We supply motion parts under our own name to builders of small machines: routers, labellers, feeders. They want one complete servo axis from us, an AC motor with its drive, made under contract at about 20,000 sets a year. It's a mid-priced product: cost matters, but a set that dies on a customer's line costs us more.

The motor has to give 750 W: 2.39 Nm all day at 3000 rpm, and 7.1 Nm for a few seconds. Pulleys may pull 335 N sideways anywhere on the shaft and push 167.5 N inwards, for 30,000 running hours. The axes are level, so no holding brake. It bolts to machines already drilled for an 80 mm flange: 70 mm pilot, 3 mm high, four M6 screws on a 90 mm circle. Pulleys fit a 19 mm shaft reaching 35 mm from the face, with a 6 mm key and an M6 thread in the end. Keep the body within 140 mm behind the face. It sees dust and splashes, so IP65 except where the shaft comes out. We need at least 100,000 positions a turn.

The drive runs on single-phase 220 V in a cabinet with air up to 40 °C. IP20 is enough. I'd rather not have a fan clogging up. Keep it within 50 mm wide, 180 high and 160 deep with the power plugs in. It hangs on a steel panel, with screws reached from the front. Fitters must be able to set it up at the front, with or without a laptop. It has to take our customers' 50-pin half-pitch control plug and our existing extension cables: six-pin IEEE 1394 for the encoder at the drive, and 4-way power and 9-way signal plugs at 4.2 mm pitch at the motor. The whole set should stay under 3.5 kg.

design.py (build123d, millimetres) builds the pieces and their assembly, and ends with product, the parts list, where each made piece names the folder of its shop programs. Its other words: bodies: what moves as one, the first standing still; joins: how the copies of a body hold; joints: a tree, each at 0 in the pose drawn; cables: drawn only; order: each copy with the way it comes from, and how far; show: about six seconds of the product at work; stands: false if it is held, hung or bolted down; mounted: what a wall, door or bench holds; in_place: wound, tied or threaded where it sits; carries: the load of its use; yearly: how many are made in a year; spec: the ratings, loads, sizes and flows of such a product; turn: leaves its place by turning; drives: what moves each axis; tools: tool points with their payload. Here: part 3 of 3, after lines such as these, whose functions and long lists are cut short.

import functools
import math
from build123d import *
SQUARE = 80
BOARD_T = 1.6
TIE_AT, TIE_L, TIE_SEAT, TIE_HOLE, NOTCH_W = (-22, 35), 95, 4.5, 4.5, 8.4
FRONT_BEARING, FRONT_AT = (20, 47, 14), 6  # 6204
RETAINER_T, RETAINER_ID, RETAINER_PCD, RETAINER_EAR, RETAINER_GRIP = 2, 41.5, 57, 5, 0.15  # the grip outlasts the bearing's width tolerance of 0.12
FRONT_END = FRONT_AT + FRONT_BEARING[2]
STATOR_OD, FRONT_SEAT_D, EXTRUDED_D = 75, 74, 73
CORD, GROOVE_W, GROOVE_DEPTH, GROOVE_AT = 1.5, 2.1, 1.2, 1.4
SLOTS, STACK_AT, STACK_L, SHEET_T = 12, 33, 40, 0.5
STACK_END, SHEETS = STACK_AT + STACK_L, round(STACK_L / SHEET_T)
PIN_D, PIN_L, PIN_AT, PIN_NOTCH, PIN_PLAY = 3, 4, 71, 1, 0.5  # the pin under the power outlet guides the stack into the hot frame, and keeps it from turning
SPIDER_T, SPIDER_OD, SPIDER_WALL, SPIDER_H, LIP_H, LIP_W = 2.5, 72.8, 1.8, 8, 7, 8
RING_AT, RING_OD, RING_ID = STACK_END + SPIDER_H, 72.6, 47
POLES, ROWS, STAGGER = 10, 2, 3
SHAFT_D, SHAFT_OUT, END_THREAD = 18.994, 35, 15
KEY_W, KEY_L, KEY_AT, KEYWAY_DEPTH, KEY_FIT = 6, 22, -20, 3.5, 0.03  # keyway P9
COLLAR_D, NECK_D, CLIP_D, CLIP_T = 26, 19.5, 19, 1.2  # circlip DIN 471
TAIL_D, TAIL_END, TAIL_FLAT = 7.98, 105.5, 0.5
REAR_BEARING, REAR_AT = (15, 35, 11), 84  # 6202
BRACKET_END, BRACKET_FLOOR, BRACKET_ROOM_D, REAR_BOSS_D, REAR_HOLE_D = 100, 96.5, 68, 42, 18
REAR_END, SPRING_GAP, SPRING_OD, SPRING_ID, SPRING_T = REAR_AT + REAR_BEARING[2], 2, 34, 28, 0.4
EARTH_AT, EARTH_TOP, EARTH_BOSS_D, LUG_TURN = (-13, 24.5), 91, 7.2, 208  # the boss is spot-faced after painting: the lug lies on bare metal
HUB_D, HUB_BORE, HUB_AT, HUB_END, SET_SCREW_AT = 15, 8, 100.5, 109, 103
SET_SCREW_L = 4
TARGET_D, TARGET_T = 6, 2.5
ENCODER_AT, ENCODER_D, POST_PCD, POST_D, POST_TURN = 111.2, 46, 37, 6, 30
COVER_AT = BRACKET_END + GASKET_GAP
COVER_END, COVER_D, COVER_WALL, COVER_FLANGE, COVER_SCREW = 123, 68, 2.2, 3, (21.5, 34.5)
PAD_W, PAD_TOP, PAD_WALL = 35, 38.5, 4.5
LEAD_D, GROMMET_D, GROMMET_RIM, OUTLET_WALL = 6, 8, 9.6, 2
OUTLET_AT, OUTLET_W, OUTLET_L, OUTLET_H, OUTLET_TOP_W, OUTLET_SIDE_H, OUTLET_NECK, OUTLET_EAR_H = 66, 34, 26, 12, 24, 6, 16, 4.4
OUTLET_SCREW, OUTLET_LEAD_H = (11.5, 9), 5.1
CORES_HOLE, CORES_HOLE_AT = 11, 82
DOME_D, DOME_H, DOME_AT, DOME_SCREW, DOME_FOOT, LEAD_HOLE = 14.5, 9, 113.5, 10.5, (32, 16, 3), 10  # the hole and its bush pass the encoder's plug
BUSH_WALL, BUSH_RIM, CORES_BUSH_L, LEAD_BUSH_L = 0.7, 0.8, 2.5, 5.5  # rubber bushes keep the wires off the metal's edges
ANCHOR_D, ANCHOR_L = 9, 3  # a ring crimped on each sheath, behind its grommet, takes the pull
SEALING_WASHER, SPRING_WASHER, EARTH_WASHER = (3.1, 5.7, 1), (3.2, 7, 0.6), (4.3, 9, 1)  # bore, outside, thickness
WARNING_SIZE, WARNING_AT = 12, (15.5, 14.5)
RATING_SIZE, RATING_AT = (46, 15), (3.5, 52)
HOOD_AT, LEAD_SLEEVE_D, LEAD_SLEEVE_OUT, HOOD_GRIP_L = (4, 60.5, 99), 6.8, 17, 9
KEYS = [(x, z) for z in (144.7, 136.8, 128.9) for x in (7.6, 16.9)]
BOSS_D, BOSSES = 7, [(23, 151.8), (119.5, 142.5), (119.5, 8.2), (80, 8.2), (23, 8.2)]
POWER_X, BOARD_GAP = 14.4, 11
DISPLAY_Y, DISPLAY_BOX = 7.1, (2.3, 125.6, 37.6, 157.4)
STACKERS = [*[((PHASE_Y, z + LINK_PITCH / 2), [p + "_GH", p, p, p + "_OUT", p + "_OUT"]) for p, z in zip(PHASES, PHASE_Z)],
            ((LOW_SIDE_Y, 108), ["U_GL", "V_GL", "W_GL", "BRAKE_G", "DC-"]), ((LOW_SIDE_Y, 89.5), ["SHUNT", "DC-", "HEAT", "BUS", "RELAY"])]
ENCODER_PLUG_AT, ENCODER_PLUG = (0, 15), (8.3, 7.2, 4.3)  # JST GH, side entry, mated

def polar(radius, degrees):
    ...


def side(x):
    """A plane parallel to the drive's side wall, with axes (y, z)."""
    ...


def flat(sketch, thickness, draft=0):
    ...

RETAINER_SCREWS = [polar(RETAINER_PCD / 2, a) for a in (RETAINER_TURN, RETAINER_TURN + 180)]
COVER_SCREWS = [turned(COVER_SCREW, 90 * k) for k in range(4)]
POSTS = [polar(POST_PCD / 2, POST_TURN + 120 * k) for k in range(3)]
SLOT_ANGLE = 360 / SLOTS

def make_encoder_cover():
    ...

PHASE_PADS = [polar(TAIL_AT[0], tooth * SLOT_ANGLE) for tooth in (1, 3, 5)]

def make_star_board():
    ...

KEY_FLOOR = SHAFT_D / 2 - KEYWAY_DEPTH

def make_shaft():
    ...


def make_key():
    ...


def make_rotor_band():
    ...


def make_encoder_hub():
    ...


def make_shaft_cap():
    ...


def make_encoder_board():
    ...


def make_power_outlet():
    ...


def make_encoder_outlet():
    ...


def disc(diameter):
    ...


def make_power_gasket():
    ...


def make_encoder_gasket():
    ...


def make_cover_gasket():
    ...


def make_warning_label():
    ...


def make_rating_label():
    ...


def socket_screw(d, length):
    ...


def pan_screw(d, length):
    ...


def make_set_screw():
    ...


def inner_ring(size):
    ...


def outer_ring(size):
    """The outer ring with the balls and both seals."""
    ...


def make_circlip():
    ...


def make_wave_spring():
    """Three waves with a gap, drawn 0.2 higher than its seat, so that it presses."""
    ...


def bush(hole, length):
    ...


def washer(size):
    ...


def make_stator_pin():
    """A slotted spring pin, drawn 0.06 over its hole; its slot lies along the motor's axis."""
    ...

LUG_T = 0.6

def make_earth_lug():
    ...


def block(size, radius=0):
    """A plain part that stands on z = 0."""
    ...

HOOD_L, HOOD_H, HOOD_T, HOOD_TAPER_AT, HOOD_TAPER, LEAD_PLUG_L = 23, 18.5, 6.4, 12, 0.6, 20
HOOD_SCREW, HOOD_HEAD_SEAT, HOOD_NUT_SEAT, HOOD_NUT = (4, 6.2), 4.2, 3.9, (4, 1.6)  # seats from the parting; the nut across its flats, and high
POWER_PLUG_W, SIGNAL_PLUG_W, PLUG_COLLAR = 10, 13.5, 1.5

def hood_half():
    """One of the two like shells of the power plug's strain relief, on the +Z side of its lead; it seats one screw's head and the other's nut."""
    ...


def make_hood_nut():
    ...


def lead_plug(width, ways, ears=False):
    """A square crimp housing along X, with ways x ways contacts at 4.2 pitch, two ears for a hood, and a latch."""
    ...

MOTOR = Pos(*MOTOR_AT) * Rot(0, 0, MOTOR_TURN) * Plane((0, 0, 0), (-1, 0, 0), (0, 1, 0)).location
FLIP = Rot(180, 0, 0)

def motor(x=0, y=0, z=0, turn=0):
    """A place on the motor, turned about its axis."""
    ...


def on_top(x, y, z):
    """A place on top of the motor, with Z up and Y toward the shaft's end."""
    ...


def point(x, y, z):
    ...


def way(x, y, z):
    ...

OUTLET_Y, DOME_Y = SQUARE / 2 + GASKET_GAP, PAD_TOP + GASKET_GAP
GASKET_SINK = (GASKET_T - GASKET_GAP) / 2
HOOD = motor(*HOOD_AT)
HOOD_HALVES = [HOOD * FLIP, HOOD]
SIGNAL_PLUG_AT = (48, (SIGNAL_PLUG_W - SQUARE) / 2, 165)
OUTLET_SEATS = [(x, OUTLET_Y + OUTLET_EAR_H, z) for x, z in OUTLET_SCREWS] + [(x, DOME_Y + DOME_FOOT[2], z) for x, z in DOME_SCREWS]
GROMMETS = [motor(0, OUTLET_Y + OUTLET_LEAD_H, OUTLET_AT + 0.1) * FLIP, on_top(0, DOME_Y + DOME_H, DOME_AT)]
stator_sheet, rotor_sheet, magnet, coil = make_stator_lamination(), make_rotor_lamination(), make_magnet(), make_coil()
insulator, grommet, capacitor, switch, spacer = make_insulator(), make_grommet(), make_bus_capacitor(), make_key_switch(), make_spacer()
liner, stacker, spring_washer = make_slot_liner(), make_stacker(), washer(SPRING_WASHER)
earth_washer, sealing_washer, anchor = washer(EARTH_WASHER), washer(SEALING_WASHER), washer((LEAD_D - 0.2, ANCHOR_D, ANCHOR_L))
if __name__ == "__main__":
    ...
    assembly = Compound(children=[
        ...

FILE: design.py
        *[motor(x, y, FRONT_END + RETAINER_T) * spring_washer for x, y in RETAINER_SCREWS],  # Retainer washer
        *[motor(x, y, FRONT_END + RETAINER_T + SPRING_WASHER[2]) * pan_screw(3, 8) for x, y in RETAINER_SCREWS],  # Retainer screw
        motor(z=REAR_AT) * outer_ring(REAR_BEARING),  # Rear bearing outer-1
        motor(z=REAR_AT) * inner_ring(REAR_BEARING),  # Rear bearing inner-1
        motor(z=REAR_END) * make_wave_spring(),  # Wave spring-1
        *[motor(z=STACK_AT + k * SHEET_T) * stator_sheet for k in range(SHEETS)],  # Stator lamination
        on_top(0, STATOR_OD / 2 - PIN_NOTCH + 0.05, PIN_AT) * make_stator_pin(),  # Stator pin-1
        *[motor(z=STACK_AT - SPIDER_T, turn=(k + 0.5) * SLOT_ANGLE) * liner for k in range(SLOTS)],  # Slot liner
        *[place * insulator for place in (motor(z=STACK_AT) * FLIP, motor(z=STACK_END))],  # Insulator
        *[motor(z=STACK_AT + STACK_L / 2, turn=k * SLOT_ANGLE) * coil for k in range(SLOTS)],  # Coil
        motor(z=RING_AT) * make_star_board(),  # Star board-1
        motor() * make_shaft(),  # Shaft-1
        motor(0, KEY_FLOOR, KEY_AT) * make_key(),  # Key-1
        motor() * make_shaft_cap(),  # Shaft cap-1
        motor(z=FRONT_AT - CLIP_T) * make_circlip(),  # Circlip-1
        *[motor(z=STACK_AT + k * SHEET_T, turn=k * ROWS // SHEETS * STAGGER) * rotor_sheet for k in range(SHEETS)],  # Rotor lamination
        *[motor(z=STACK_AT + row * STACK_L / ROWS, turn=k * 360 / POLES + row * STAGGER) * magnet for row in range(ROWS) for k in range(POLES)],  # Magnet
        motor(z=STACK_AT) * make_rotor_band(),  # Rotor band-1
        motor() * make_encoder_hub(),  # Encoder hub-1
        on_top(0, TAIL_D / 2 - TAIL_FLAT + SET_SCREW_L, SET_SCREW_AT) * make_set_screw(),  # Hub screw-1
        motor(z=HUB_END - TARGET_T) * flat(disc(TARGET_D), TARGET_T),  # Encoder magnet-1
        motor(z=ENCODER_AT) * make_encoder_board(),  # Encoder board-1
        motor(z=ENCODER_AT) * FLIP * block((4.4, 5, 1.2)),  # Angle sensor-1
        motor(*ENCODER_PLUG_AT, ENCODER_AT + BOARD_T) * block(ENCODER_PLUG),  # Encoder connector-1
        *[motor(x, y, ENCODER_AT + BOARD_T) * pan_screw(2.5, 8) for x, y in POSTS],  # Encoder screw
        motor(z=BRACKET_END - GASKET_SINK) * make_cover_gasket(),  # Cover gasket-1
        motor() * make_encoder_cover(),  # Encoder cover-1
        *[motor(x, y, COVER_AT + COVER_FLANGE) * socket_screw(3, 10) for x, y in COVER_SCREWS],  # Cover screw
        motor(*EARTH_AT, EARTH_TOP, LUG_TURN) * FLIP * make_earth_lug(),  # Earth lug-1
        motor(*EARTH_AT, EARTH_TOP - LUG_T) * FLIP * spring_washer,  # Lug washer-1
        motor(*EARTH_AT, EARTH_TOP - LUG_T - SPRING_WASHER[2]) * FLIP * pan_screw(3, 6),  # Lug screw-1
        on_top(0, SQUARE / 2 - GASKET_SINK, OUTLET_AT) * make_power_gasket(),  # Power gasket-1
        on_top(0, OUTLET_Y, OUTLET_AT) * make_power_outlet(),  # Power outlet-1
        on_top(0, SQUARE / 2, CORES_HOLE_AT) * bush(CORES_HOLE, CORES_BUSH_L),  # Cores bush-1
        on_top(0, PAD_TOP, DOME_AT) * bush(LEAD_HOLE, LEAD_BUSH_L),  # Lead bush-1
        on_top(0, PAD_TOP - GASKET_SINK, DOME_AT) * make_encoder_gasket(),  # Encoder gasket-1
        on_top(0, DOME_Y, DOME_AT) * make_encoder_outlet(),  # Encoder outlet-1
        *[on_top(*seat) * sealing_washer for seat in OUTLET_SEATS],  # Sealing washer
        *[on_top(x, y + SEALING_WASHER[2], z) * socket_screw(3, 10) for x, y, z in OUTLET_SEATS],  # Outlet screw
        *[place * grommet for place in GROMMETS],  # Grommet
        *[place * Pos(0, 0, -OUTLET_WALL - 1 - ANCHOR_L) * anchor for place in GROMMETS],  # Lead anchor
        HOOD_HALVES[0] * hood_half(),  # Hood front-1
        HOOD_HALVES[1] * hood_half(),  # Hood back-1
        *[half * Pos(*HOOD_SCREW, HOOD_HEAD_SEAT) * pan_screw(2, 10) for half in HOOD_HALVES],  # Hood screw
        *[half * Pos(HOOD_SCREW[0], -HOOD_SCREW[1], HOOD_NUT_SEAT) * make_hood_nut() for half in HOOD_HALVES],  # Hood nut
        HOOD * side(-LEAD_SLEEVE_OUT).location * washer((LEAD_D, LEAD_SLEEVE_D, LEAD_SLEEVE_OUT + HOOD_GRIP_L)),  # Lead sleeve-1
        HOOD * Pos(HOOD_L - 3, 0, 0) * lead_plug(POWER_PLUG_W, 2, ears=True),  # Power lead plug-1
        motor(*SIGNAL_PLUG_AT) * Rot(0, -90, 0) * lead_plug(SIGNAL_PLUG_W, 3),  # Encoder lead plug-1
        on_top(WARNING_AT[0], SQUARE / 2, WARNING_AT[1]) * make_warning_label(),  # Warning label-1
        MOTOR * Plane((SQUARE / 2, *RATING_AT), (0, 0, -1), (1, 0, 0)).location * make_rating_label(),  # Rating label-1
    ])


def copies(name, count):
    return [f"{name}-{k + 1}" for k in range(count)]


def made(material, finish, folder, **more):
    return {"folder": folder, "material": material, "finish": finish, **more}


def bought(name, finish, material, grams, **more):
    return {"bought": name, "finish": finish, "material": material, "grams": grams, **more}


def put(names, way_in, travel, **more):
    return {"put": names if isinstance(names, list) else [names], "from": list(way_in), "travel": travel, **more}


def each(names, way_in, travel):
    return [put(name, way_in, travel) for name in names]


def lead(d, finish, points, first=None, last=None):
    """A cable through points on the motor; each runs parallel to the line between its neighbours."""
    ways = [Vector(points[min(k + 1, len(points) - 1)]) - Vector(points[max(k - 1, 0)]) for k in range(len(points))]
    ways[0], ways[-1] = Vector(first or ways[0]), Vector(last or ways[-1])
    return {"d": d, "finish": finish, "through": [["housing", point(*p), way(*w.normalized())] for p, w in zip(points, ways)]}


FORE, AFT, UP, DOWN, LEFT, RIGHT, AHEAD = way(0, 0, -1), way(0, 0, 1), (0, 0, 1), (0, 0, -1), (-1, 0, 0), (1, 0, 0), (0, -1, 0)
STATOR, CORE, MAGNETS = copies("Stator lamination", SHEETS), copies("Rotor lamination", SHEETS), copies("Magnet", ROWS * POLES)
COILS, LINERS, SWITCHES = copies("Coil", SLOTS), copies("Slot liner", SLOTS), copies("Key switch", len(KEYS))
ON_POWER_BOARD = ["Bus capacitor-1", "Bus capacitor-2", "Relay-1", "Transformer-1", "Link header-1", "Motor header-1", "Supply header-1", "Power module-1"]
BETWEEN_BOARDS = copies("Board stacker", len(STACKERS))
ON_CONTROL_BOARD = ["Link socket-1", "Display socket-1", "IO socket-1", "Encoder socket-1"]
ON_DISPLAY_BOARD = ["Digits-1", *SWITCHES, "Status lamp-1", "USB socket-1"]
CASE_BLUE, BLACK = "#5f84a3 plastic", "black plastic"

LEAD_Y = OUTLET_Y + OUTLET_LEAD_H
POWER_LEAD = [(0, LEAD_Y, OUTLET_AT + 8), (0, LEAD_Y, OUTLET_AT - 4), (-6, 49.5, 50), (-20, 55, 45), (-38, 57.5, 49), (-62, 57, 60), (-84, 57, 78), (-87, 56, 98), (-67, 57, 106), (-42, 59, 103),
              *[(HOOD_AT[0] + x, *HOOD_AT[1:]) for x in (-LEAD_SLEEVE_OUT - 7, -LEAD_SLEEVE_OUT, 0, HOOD_L - 3)]]
ENCODER_LEAD = [(0, DOME_Y + 2, DOME_AT), (0, DOME_Y + DOME_H + 5, DOME_AT), (-3.5, 72, 112), (-12, 85, 107), (-26, 90, 101), (-39, 85, 96), (-45, 74, 93), (-42, 61, 92), (-29, 53, 95), (-12, 49, 98), (2, 46, 99), (16, 45, 101), (31, 44.5, 107), (44, 36, 117), (48, 16, 127), (48, -12, 134), (48, -29, 148), SIGNAL_PLUG_AT]
RING_BACK = RING_AT + BOARD_T


def core(x, finish, points, last, aft=0):
    """One core of the power lead, from the end of its sheath down through the frame"""
    return lead(1.7, finish, [(x / 2, LEAD_Y, OUTLET_AT + 8), (x, 43.5, CORES_HOLE_AT - 1 + aft), (x, 38, RING_BACK + 1.4 + aft), *points], (0, 0, 1), last)


def strand(offset, finish):
    """One wire of the encoder lead, with a loop over the board that lets the cover come off"""
    x, mouth = ENCODER_PLUG_AT[0], ENCODER_PLUG_AT[1] - ENCODER_PLUG[1] / 2
    top = ENCODER_AT + BOARD_T + ENCODER_PLUG[2]
    # (x, y, z, heading)
    loop = [(0, DOME_Y + 2, DOME_AT, -90), (0, 33, DOME_AT + 0.2, -90), (4, 26, top - 1, -35), (13, 22, top + 0.5, -30), (21, 10, top + 1, -80), (13, -3, top + 1, 180), (x, 4, top - 0.8, 90), (x, mouth, top - 1.9, 90)]
    return lead(0.9, finish, [(u + polar(offset, heading + 90)[0], v + polar(offset, heading + 90)[1], z) for u, v, z, heading in loop], (0, -1, 0), (0, 1, 0))


ON_RING = [(*pad, RING_BACK + 0.8) for pad in PHASE_PADS]
LUG_END = (*(a + b for a, b in zip(EARTH_AT, polar(8, LUG_TURN))), EARTH_TOP - 1.5)
EARTH_LOOP = [(*polar(28.5, angle), EARTH_TOP - 3) for angle in range(60, -181, -30)]  # the earth core is the longest, and lets the bracket come off

product = {
    "name": "AC servo motor with drive, 750 W, 80 mm flange",
    "yearly": 20000,
    "pieces": {
        "Heat sink": made("aluminium A380", "aluminium", "heat_sink"),
        "Case": made("PC-ABS V0", CASE_BLUE, "case"),
        "Side cover": made("PC-ABS V0", CASE_BLUE, "side_cover"),
        "Overlay": made("PC", "#23263a plastic", "overlay", flexible=True),
        "Display filter": made("PC", "clear", "display_filter"),
        "Side label": made("PET", "#c3ccd6 plastic", "side_label"),
        "Plug label": made("PET", "white plastic", "plug_label"),
        "Insulating sheet": made("PC V0", BLACK, "insulating_sheet"),
        "Power board": made("FR4", "green plastic", "power_board"),
        "Driver board": made("FR4", "green plastic", "driver_board"),
        "Control board": made("FR4", "green plastic", "control_board"),
        "Display board": made("FR4", "green plastic", "display_board"),
        "Power module": bought("IGBT module FP30R06W1E3, 600 V 30 A, rectifier, inverter and brake chopper, 21 W loss", "white plastic", "PBT-GF30", 24),
        "Module screw": {"bought": "ISO4762 M4x8"},
        "Bus capacitor": bought("electrolytic capacitor 680 uF 400 V 105 C, 25 x 60, 2.4 A ripple, sleeved, with lugs for lying down", BLACK, "aluminium", 40),
        "Relay": bought("power relay G5PZ-1A-E, 20 A 250 V, coil 12 V", BLACK, "PBT-GF30", 10.5),
        "Transformer": bought("flyback transformer EFD20, 310 V to 15 V and 5 V, 8 W", "#d8b92a plastic", "ferrite", 12),
        "Gate converter": bought("DC/DC converter TRI 1-0513, 5 V to 15 V, 1 W, reinforced insulation", BLACK, "epoxy", 4),
        "Board stacker": bought("board stacker 1 x 5, 2.54 pitch, 6 high, 5 A a pin", BLACK, "PBT-GF30", 0.5),
        "Link header": bought("pin header 2 x 9, 2.54 pitch, with tails 10 long", BLACK, "PBT-GF30", 1.6),
        "Link socket": bought("pin socket 2 x 9, 2.54 pitch", BLACK, "PBT-GF30", 1.3),
        "Motor header": bought("right-angle terminal header, 3 poles at 7.5, 400 V 16 A", BLACK, "PA6", 3),
        "Supply header": bought("right-angle terminal header, 4 poles at 5, 320 V 16 A", BLACK, "PA6", 3),
        "Motor plug": bought("spring-cage terminal plug, 3 poles at 7.5, 400 V 16 A", "#14161c plastic", "PA6", 7),
        "Supply plug": bought("spring-cage terminal plug, 4 poles at 5, 320 V 16 A", "#14161c plastic", "PA6", 8),
        "Board screw": {"bought": "ISO7045 M3x8"},
        "Spacer": bought("hexagon spacer M3 x 11, brass", "brass", "brass", 1.8, threads=[{"male": False, "d": 3, "pitch": 0.5, "from": [0, 0, 0], "to": [0, 0, BOARD_GAP]}]),
        "Spacer screw": {"bought": "ISO7045 M3x6"},
        "IO socket": bought("MDR socket, 50 pins, right angle", "nickel steel", "steel", 12),
        "IO insert": bought("MDR socket, 50 pins, right angle", BLACK, "PBT-GF30", 2),
        "Encoder socket": bought("IEEE 1394 socket, 6 pins, upright", "nickel steel", "steel", 2.5),
        "Encoder insert": bought("IEEE 1394 socket, 6 pins, upright", BLACK, "PBT-GF30", 0.6),
        "Display header": bought("pin header 1 x 8, 2 pitch", BLACK, "PBT-GF30", 0.3),
        "Display socket": bought("right-angle pin socket 1 x 8, 2 pitch", BLACK, "PBT-GF30", 0.4),
        "Digits": bought("six-digit seven-segment LED display, red, 34 x 8", "#b4bfe0 plastic", "PC", 2.5, inside="#ff5a7a plastic"),
        "Key switch": bought("tact switch PTS647, 4.5 x 4.5 x 7, 12 V 50 mA", BLACK, "PA6", 0.2),
        "Status lamp": bought("square LED 3 x 3, red, 2 V 5 mA", "#ff6f9c plastic", "PC", 0.1),
        "USB socket": bought("mini USB B socket, upright", "nickel steel", "steel", 0.8),
        "Earth washer": bought("conical spring washer DIN 6796 4, pressed flat", "zinc steel", "spring steel", 0.4),
        "Earth screw": {"bought": "ISO7045 M4x8", "finish": "zinc steel"},
        "Front flange": made("aluminium A380", "aluminium", "front_flange", inside="black paint"),  # painted black all over, then its face is turned bright
        "Frame": made("aluminium 6063-T6", "#2b2e38 paint", "frame"),
        "Rear bracket": made("aluminium A380", "black paint", "rear_bracket"),
        "Encoder cover": made("aluminium A380", "black paint", "encoder_cover"),
        "Tie screw": {"bought": f"ISO4762 M4x{TIE_L}", "finish": "blackened steel"},
        "Front O-ring": {"bought": f"ORING {FRONT_SEAT_D - 2 * CORD:g}x{CORD}", "material": "rubber NBR"},
        "Rear O-ring": {"bought": f"ORING {STATOR_OD - 2 * CORD:g}x{CORD}", "material": "rubber NBR"},
        "Shaft seal": bought("radial shaft seal 20 x 32 x 5, NBR", "black rubber", "rubber NBR", 3),
        "Front bearing outer": {"bought": "BEARING 6204", "grams": 75},
        "Front bearing inner": {"bought": "BEARING 6204", "grams": 31},
        "Rear bearing outer": {"bought": "BEARING 6202", "grams": 32},
        "Rear bearing inner": {"bought": "BEARING 6202", "grams": 13},
        "Bearing retainer": made("steel DC01", "zinc steel", "bearing_retainer"),
        "Retainer washer": bought("conical spring washer DIN 6796 3, pressed flat", "zinc steel", "spring steel", 0.15),
        "Retainer screw": {"bought": "ISO7045 M3x8"},
        "Wave spring": bought("wave spring washer 28 x 34 x 0.4, free height 3.2", "blackened steel", "spring steel", 1, flexible=True),
        # Both come from one strip, coated with an insulating bonding varnish
        "Stator lamination": made("electrical steel M400-50A", "steel", "stator_lamination"),
        "Rotor lamination": made("electrical steel M400-50A", "steel", "rotor_lamination"),
        "Stator pin": bought("slotted spring pin ISO 8752 3 x 4", "blackened steel", "spring steel", 0.14),
        "Insulator": made("PA6-GF30 V0", BLACK, "insulator"),  # a heat-stabilised grade, for class F
        "Slot liner": bought("polyester slot insulation DMD 0.25 x 45, class F, from the reel: creased and cut off as it is pushed into its slot", "white plastic", "PET", 0.5, flexible=True),
        "Coil": bought("enamelled copper wire 0.75, class F: stator coil of 44 turns, 4.4 A", "copper", "copper", 19.8),
        "Star board": made("FR4", "green plastic", "star_board"),
        "Shaft": made("steel C45", "steel", "shaft"),
        "Key": bought("parallel key DIN 6885 A 6 x 6 x 22", "steel", "steel C45", 5.8),
        "Shaft cap": made("LDPE", "#bcd4e6 plastic", "shaft_cap", flexible=True),
        "Circlip": bought("circlip DIN 471 20 x 1.2", "blackened steel", "spring steel", 1.3, flexible=True),
        "Magnet": bought("sintered NdFeB arc magnet N48SH, 20 x 11.5 x 3", "nickel steel", "NdFeB", 4.2),
        "Rotor band": bought("aramid roving in epoxy, 0.15 thick", "#c9a23c plastic", "aramid", 1.1, flexible=True),
        "Encoder hub": made("brass C360", "brass", "encoder_hub"),
        "Hub screw": {"bought": f"ISO4026 M3x{SET_SCREW_L}"},
        "Encoder magnet": {"bought": "MAGNET 6x2.5"},  # magnetised across its diameter
        "Encoder board": made("FR4", "green plastic", "encoder_board"),
        "Angle sensor": bought("magnetic angle sensor MT6835, 21 bits, 3.3 V 0.1 W", BLACK, "epoxy", 0.1),
        "Encoder connector": bought("wire-to-board connector JST GH, 4 pins, side entry, with its plug", "white plastic", "PA6", 0.4),
        "Encoder screw": {"bought": "ISO7045 M2.5x8"},
        # the three gaskets are closed-cell EPDM foam
        "Cover gasket": made("foam", "black rubber", "cover_gasket"),
        "Cover screw": {"bought": "ISO4762 M3x10", "finish": "blackened steel"},
        "Earth lug": bought("crimp ring terminal M3, 0.75 mm2", "tin", "copper", 0.4),
        "Lug washer": bought("conical spring washer DIN 6796 3, pressed flat", "zinc steel", "spring steel", 0.15),
        "Lug screw": {"bought": "ISO7045 M3x6"},
        "Power gasket": made("foam", "black rubber", "power_gasket"),
        "Power outlet": made("PBT-GF30 V0", BLACK, "power_outlet"),
        "Encoder gasket": made("foam", "black rubber", "encoder_gasket"),
        "Encoder outlet": made("PBT-GF30 V0", BLACK, "encoder_outlet"),
        "Sealing washer": bought("bonded sealing washer M3, 5.7 x 1, steel with an NBR lip", "blackened steel", "steel", 0.1),
        "Outlet screw": {"bought": "ISO4762 M3x10", "finish": "blackened steel"},
        "Grommet": bought("strain-relief grommet, cable 6, hole 8, wall 2", "black rubber", "rubber NBR", 0.3),
        "Lead anchor": bought("crimp-on strain-relief ring, cable 6, 9 x 3, nylon", BLACK, "PA6", 0.1),
        "Cores bush": bought("sleeve grommet, hole 11, bore 9.6", "black rubber", "rubber NBR", 0.15),
        "Lead bush": bought("sleeve grommet, hole 10, bore 8.6", "black rubber", "rubber NBR", 0.15),
        "Hood front": bought("strain-relief hood for a 4-way plug", "#14161c plastic", "PA6", 2),
        "Hood back": bought("strain-relief hood for a 4-way plug", "#14161c plastic", "PA6", 2),
        "Hood screw": {"bought": "ISO7045 M2x10", "finish": "zinc steel"},
        "Hood nut": {"bought": "ISO4032 M2", "finish": "zinc steel"},
        "Lead sleeve": bought("neoprene cable sleeve, bore 6, 26 long", "black rubber", "rubber CR", 0.3),
        "Power lead plug": bought("4-way crimp plug with high-current contacts, 4.2 pitch, 600 V 15 A", BLACK, "PA6", 3),
        "Encoder lead plug": bought("9-way crimp plug, 4.2 pitch", BLACK, "PA6", 4),
        "Warning label": made("PET", "#e6e2b4 plastic", "warning_label"),
        "Rating label": made("PET", "#3a3f52 plastic", "rating_label"),
    },
    "bodies": {
        "housing": ["Frame-1"],
        "rotor": ["Shaft-1", "Key-1", "Shaft cap-1", "Circlip-1", "Front bearing inner-1", "Rear bearing inner-1", *CORE, *MAGNETS, "Rotor band-1", "Encoder hub-1", "Hub screw-1", "Encoder magnet-1"],
    },
    "joints": [{"name": "shaft", "type": "hinge", "on": "housing", "moves": "rotor", "at": point(0, 0, 0), "axis": FORE}],
    # With hot magnets the winding gives 0.56 N m an ampere: with drag and saturation, 2.39 N m takes 4.4 A, and 7.1 N m takes 14.3 A.
    "drives": [{"joint": "shaft", "by": ["Coil-1", "Magnet-1"], "rated": 2.39, "peak": 7.1, "speed": 18000, "brake": False}],
    "tools": [{"on": "Shaft-1", "at": point(0, 0, KEY_AT), "payload_kg": 34}],
    # All of the motor's screws but the earth lug's go in with thread locker; the wound stator is impregnated with epoxy, and the bus capacitors are bedded in silicone
    "joins": [
        *[[a, b, "glue"] for stack in (STATOR, CORE) for a, b in zip(stack, stack[1:])],
        *[[sheet, "Frame-1", "press"] for sheet in STATOR],  # the frame is shrunk on at 150 C, over retaining compound
        ["Stator pin-1", "Frame-1", "press"],
        *[[sheet, "Shaft-1", "press"] for sheet in CORE],
        *[[name, CORE[k // POLES * SHEETS // ROWS + SHEETS // 8], "glue"] for k, name in enumerate(MAGNETS)],
        ["Rotor band-1", "Magnet-1", "tie"],  # wound wet over all the magnets, and cured
        *[[name, insulator, "tie"] for name in COILS for insulator in copies("Insulator", 2)],
        *[[coil, liner, "tie"] for coil, liner in zip(COILS, LINERS)],
        *[[name, "Star board-1", "solder"] for name in COILS],
        ["Front bearing inner-1", "Shaft-1", "press"], ["Rear bearing inner-1", "Shaft-1", "press"], ["Shaft seal-1", "Front flange-1", "press"],
        ["Key-1", "Shaft-1", "press"], ["Shaft cap-1", "Shaft-1", "press"], ["Encoder magnet-1", "Encoder hub-1", "glue"],
        ["Cores bush-1", "Frame-1", "press"], ["Lead bush-1", "Encoder cover-1", "press"],
        ["Angle sensor-1", "Encoder board-1", "solder"], ["Encoder connector-1", "Encoder board-1", "solder"],
        ["Warning label-1", "Frame-1", "glue"], ["Rating label-1", "Frame-1", "glue"],
        *[[name, "Power board-1", "solder"] for name in ON_POWER_BOARD],
        *[[name, board, "solder"] for name in BETWEEN_BOARDS for board in ("Power board-1", "Driver board-1")],
        ["Link header-1", "Driver board-1", "solder"], ["Gate converter-1", "Driver board-1", "solder"],
        *[[name, "Control board-1", "solder"] for name in ON_CONTROL_BOARD],
        *[[name, "Display board-1", "solder"] for name in ON_DISPLAY_BOARD + ["Display header-1"]],
        ["Insulating sheet-1", "Heat sink-1", "glue"], ["Display board-1", "Case-1", "snap"], ["Case-1", "Heat sink-1", "snap"], ["Side cover-1", "Heat sink-1", "snap"],
        ["Display filter-1", "Digits-1", "glue"], ["Overlay-1", "Case-1", "glue"], ["Side label-1", "Case-1", "glue"], ["Plug label-1", "Supply plug-1", "glue"],
        ["Motor plug-1", "Motor header-1", "press"], ["Supply plug-1", "Supply header-1", "press"],  # held by their spring contacts, and pulled by hand
    ],
    # Rails: mains 220 V, 7 A on L1 and L2, behind a ceramic T12A fuse that breaks 1500 A, with earth on the chassis; a PTC charges the link, and a 20 A relay bridges it.
    #   DC link 310 V, 2.9 A, from the module's rectifier, on 1360 uF. A capacitor bears 3.3 A of ripple: 2.4 A is its rating at 105 C, and 4 A at 70 C.
    #   Peak torque at 3000 rpm ends an acceleration: for some cycles the mains give 22 A, and the link's trough is 235 V, where the motor needs 215 V.
    #   Isolated 5 V, 1 A from the flyback, held by a TL431, and 15 V, 45 mA for the relay from its second winding; 3.3 V, 0.3 A from the control board's regulator.
    #   The driver board takes 0.3 A of the 5 V: its converter makes 15 V, 40 mA for the gates and the live side's logic, and its regulator 3.3 V for the isolators.
    #   The logic's ground and the sockets' shells are earthed at the power board's upper front screw.
    # Motor: the module's 30 A bridge, U V W on the 16 A plug, then the 15 A lead plug, the 0.75 mm2 power lead and the star board; 4.4 A rated, 14.3 A for 3 s.
    #   A phase has 0.78 ohm cold. At rated torque the copper loses 65 W, and the winding runs 88 K over the air, where class F allows 105 K.
    # Trip: a Hall sensor in each phase (33 A) and a shunt under all four lower transistors (38 A) pull the timer's break input, which blocks the gates within 3 us;
    #   the shunt also blocks the chopper. The gate drivers interlock each leg.
    # Encoder: 5 V, 0.1 A and RS-485 from CN2 through the encoder lead; its parts are rated for 125 C.
    # Heat: the module lies on thermal paste. On a steel cabinet panel its seat runs 50 K over the air at full load, and its thermistor trips the drive.
    # Brake resistor: outside, on B1 and B2, switched by the module's chopper. There is no holding brake and no fan.
    # Stop: at the enable input of CN1 the processor blocks the gates, and the machine's contactor cuts L1 and L2.
    "cables": [
        lead(LEAD_D, "black rubber", POWER_LEAD, (0, 0, -1), (1, 0, 0)),
        lead(LEAD_D, "black rubber", ENCODER_LEAD, (0, 1, 0), (0, 0, 1)),
        core(2.7, "red plastic", [(9, 30, RING_BACK + 2.4), (19, 23.5, RING_BACK + 2.4), ON_RING[0]], (2, -3, -1)),
        core(0.9, "white plastic", [ON_RING[1]], (0, -1, -0.2)),
        core(-2.7, "black plastic", [(-9, 30, RING_BACK + 2.4), (-19, 23.5, RING_BACK + 2.4), ON_RING[2]], (-2, -3, -1)),
        core(-0.9, "green plastic", [(2, 31, RING_BACK + 4.3), *EARTH_LOOP, LUG_END], (*polar(-1, LUG_TURN), 0), aft=1.5),
        *[strand(1.25 * (k - 1.5), f"{colour} plastic") for k, colour in enumerate(("red", "black", "#7a4fa0", "white"))],
    ],
    "order": [
        {"put": ["Heat sink-1"]}, put("Insulating sheet-1", LEFT, 35),
        {"group": "power stage", "steps": [
            {"put": ["Power board-1"]}, put(ON_POWER_BOARD, RIGHT, 30), put(copies("Spacer", 4), RIGHT, 15), put(copies("Spacer screw", 4), LEFT, 15),
            {"group": "gate driver", "steps": [{"put": ["Driver board-1"]}, put([*BETWEEN_BOARDS, "Gate converter-1"], RIGHT, 15)]},
            put("@gate driver", LEFT, 20)]},
        put("@power stage", LEFT, 50), put(copies("Module screw", 2), LEFT, 30), put(copies("Board screw", len(BOSSES)), LEFT, 20),
        {"group": "controller", "steps": [
            {"put": ["Control board-1"]}, put(["Link socket-1", "Display socket-1"], LEFT, 15), put(["IO socket-1", "IO insert-1"], LEFT, 15), put(["Encoder socket-1", "Encoder insert-1"], LEFT, 15)]},
        put("@controller", RIGHT, 45), put(copies("Spacer screw", 8)[4:], RIGHT, 20),
        {"group": "front", "steps": [
            {"put": ["Case-1"]},
            {"group": "display", "steps": [{"put": ["Display board-1"]}, put(ON_DISPLAY_BOARD, AHEAD, 10), put("Display filter-1", AHEAD, 5), put("Display header-1", (0, 1, 0), 10)]},
            {"put": ["@display"], "turn": {"at": [DISPLAY_BOX[0], DISPLAY_Y, 0], "axis": [0, 0, 1], "angle": 8}, "path": [[1, 0.1, 0], [0, 12, 0], [45, 0, 0]]}]},
        {"put": ["@front"], "path": [[0, -8, 0], [-50, 0, 0]]}, put("Side cover-1", RIGHT, 40), put("Overlay-1", AHEAD, 10), put("Side label-1", LEFT, 10),
        put(copies("Earth washer", 2), AHEAD, 10), put(copies("Earth screw", 2), AHEAD, 15), put(["Motor plug-1", "Supply plug-1"], AHEAD, 20), put("Plug label-1", AHEAD, 5),
        {"group": "motor", "steps": [
            {"put": ["Frame-1"]}, put("Stator pin-1", UP, 10),
            {"group": "stator", "steps": [
                {"put": [STATOR[0]]}, *each(STATOR[1:], AFT, 5), put(LINERS, AFT, 50), put("Insulator-1", FORE, 10), put("Insulator-2", AFT, 10),
                {"put": COILS, "in_place": "wound"}, put("Star board-1", AFT, 10)]},
            put("@stator", AFT, 80),
            # Each lead comes as a tested harness with its outlet on it. The power lead's cores are soldered to the star board while the frame is open.
            put("Cores bush-1", UP, 10), put("Power gasket-1", UP, 10),
            {"group": "power outlet", "steps": [{"put": ["Power outlet-1"]}, put("Grommet-1", FORE, 10), put("Lead anchor-1", DOWN, 15)]},
            put("@power outlet", UP, 20), put(copies("Sealing washer", 4)[:2], UP, 15), put(copies("Outlet screw", 4)[:2], UP, 25),
            {"group": "front end", "steps": [
                {"put": ["Front flange-1"]}, put(["Front bearing outer-1", "Front bearing inner-1"], AFT, 20), put("Bearing retainer-1", AFT, 10),
                put(copies("Retainer washer", 2), AFT, 10), put(copies("Retainer screw", 2), AFT, 15), put("Front O-ring-1", AFT, 20),
                {"group": "rotor", "steps": [
                    {"put": ["Shaft-1"]}, *each(CORE, AFT, 80), *[put(name, way(*polar(1, k * 360 / POLES + k // POLES * STAGGER), 0), 10) for k, name in enumerate(MAGNETS)],
                    {"put": ["Rotor band-1"], "in_place": "wound"}, put(["Rear bearing inner-1", "Rear bearing outer-1"], AFT, 30)]},
                put("@rotor", AFT, 70), put("Circlip-1", FORE, 50), put("Shaft seal-1", FORE, 45)]},
            put("@front end", FORE, 110),
            put("Wave spring-1", AFT, 20),
            {"group": "rear end", "steps": [{"put": ["Rear bracket-1"]}, put("Earth lug-1", FORE, 15), put("Lug washer-1", FORE, 15), put("Lug screw-1", FORE, 20), put("Rear O-ring-1", FORE, 15)]},
            put("@rear end", AFT, 30),
            put(copies("Tie screw", 4), FORE, 105),
            {"group": "target", "steps": [{"put": ["Encoder hub-1"]}, put("Encoder magnet-1", AFT, 10)]},
            put("@target", AFT, 20), put("Hub screw-1", UP, 10),
            {"group": "encoder", "steps": [{"put": ["Encoder board-1"]}, put("Angle sensor-1", FORE, 5), put("Encoder connector-1", AFT, 10)]},
            put("@encoder", AFT, 15), put(copies("Encoder screw", 3), AFT, 15),
            # The encoder lead's plug goes through the cover's bush, and into its socket before the cover goes on.
            {"group": "lid", "steps": [
                {"put": ["Encoder cover-1"]}, put("Lead bush-1", UP, 10), put("Encoder gasket-1", UP, 10),
                {"group": "encoder outlet", "steps": [{"put": ["Encoder outlet-1"]}, put("Grommet-2", UP, 10), put("Lead anchor-2", DOWN, 15)]},
                put("@encoder outlet", UP, 20), put(copies("Sealing washer", 4)[2:], UP, 15), put(copies("Outlet screw", 4)[2:], UP, 25)]},
            put("Cover gasket-1", AFT, 25), put("@lid", AFT, 30), put(copies("Cover screw", 4), AFT, 35),
            put("Encoder lead plug-1", UP, 30),
            {"group": "lead plug", "steps": [
                {"put": ["Hood back-1"]}, put("Lead sleeve-1", FORE, 15), put("Power lead plug-1", FORE, 15), put("Hood front-1", FORE, 15),
                put("Hood nut-1", FORE, 10), put("Hood screw-2", AFT, 15), put("Hood nut-2", AFT, 10), put("Hood screw-1", FORE, 15)]},
            put("@lead plug", UP, 30),
            put("Key-1", UP, 10), put("Shaft cap-1", FORE, 40), put("Warning label-1", UP, 10), put("Rating label-1", way(1, 0, 0), 5)]},
        put("@motor", RIGHT, 30),
    ],
    "show": [
        {"light": True, "seconds": 0.5},
        {"move": {"shaft": 90}, "seconds": 0.7}, {"move": {"shaft": 180}, "seconds": 0.7},
        {"move": {"shaft": 1260}, "seconds": 2.2, "steady": True}, {"move": {"shaft": 0}, "seconds": 2},
    ],
    "stands": False,
    "mounted": ["Front flange-1", "Heat sink-1"],
    "carries": [{"on": ["Shaft-1"], "newtons": 335}],
    "spec": {
        "grams": 3000,
        "volts": 220, "watts": 750, "ip": 20,  # the drive's grade; the motor's body is sealed
        "mates": [["Front flange-1", "PCD 90"], ["Shaft-1", "M6"]],
        "loads": [{"joint": "shaft", "newton_metres": 7.1}, {"on": "Shaft-1", "newtons": 167.5, "way": AFT, "at": point(0, 0, -SHAFT_OUT)}],
    },
}
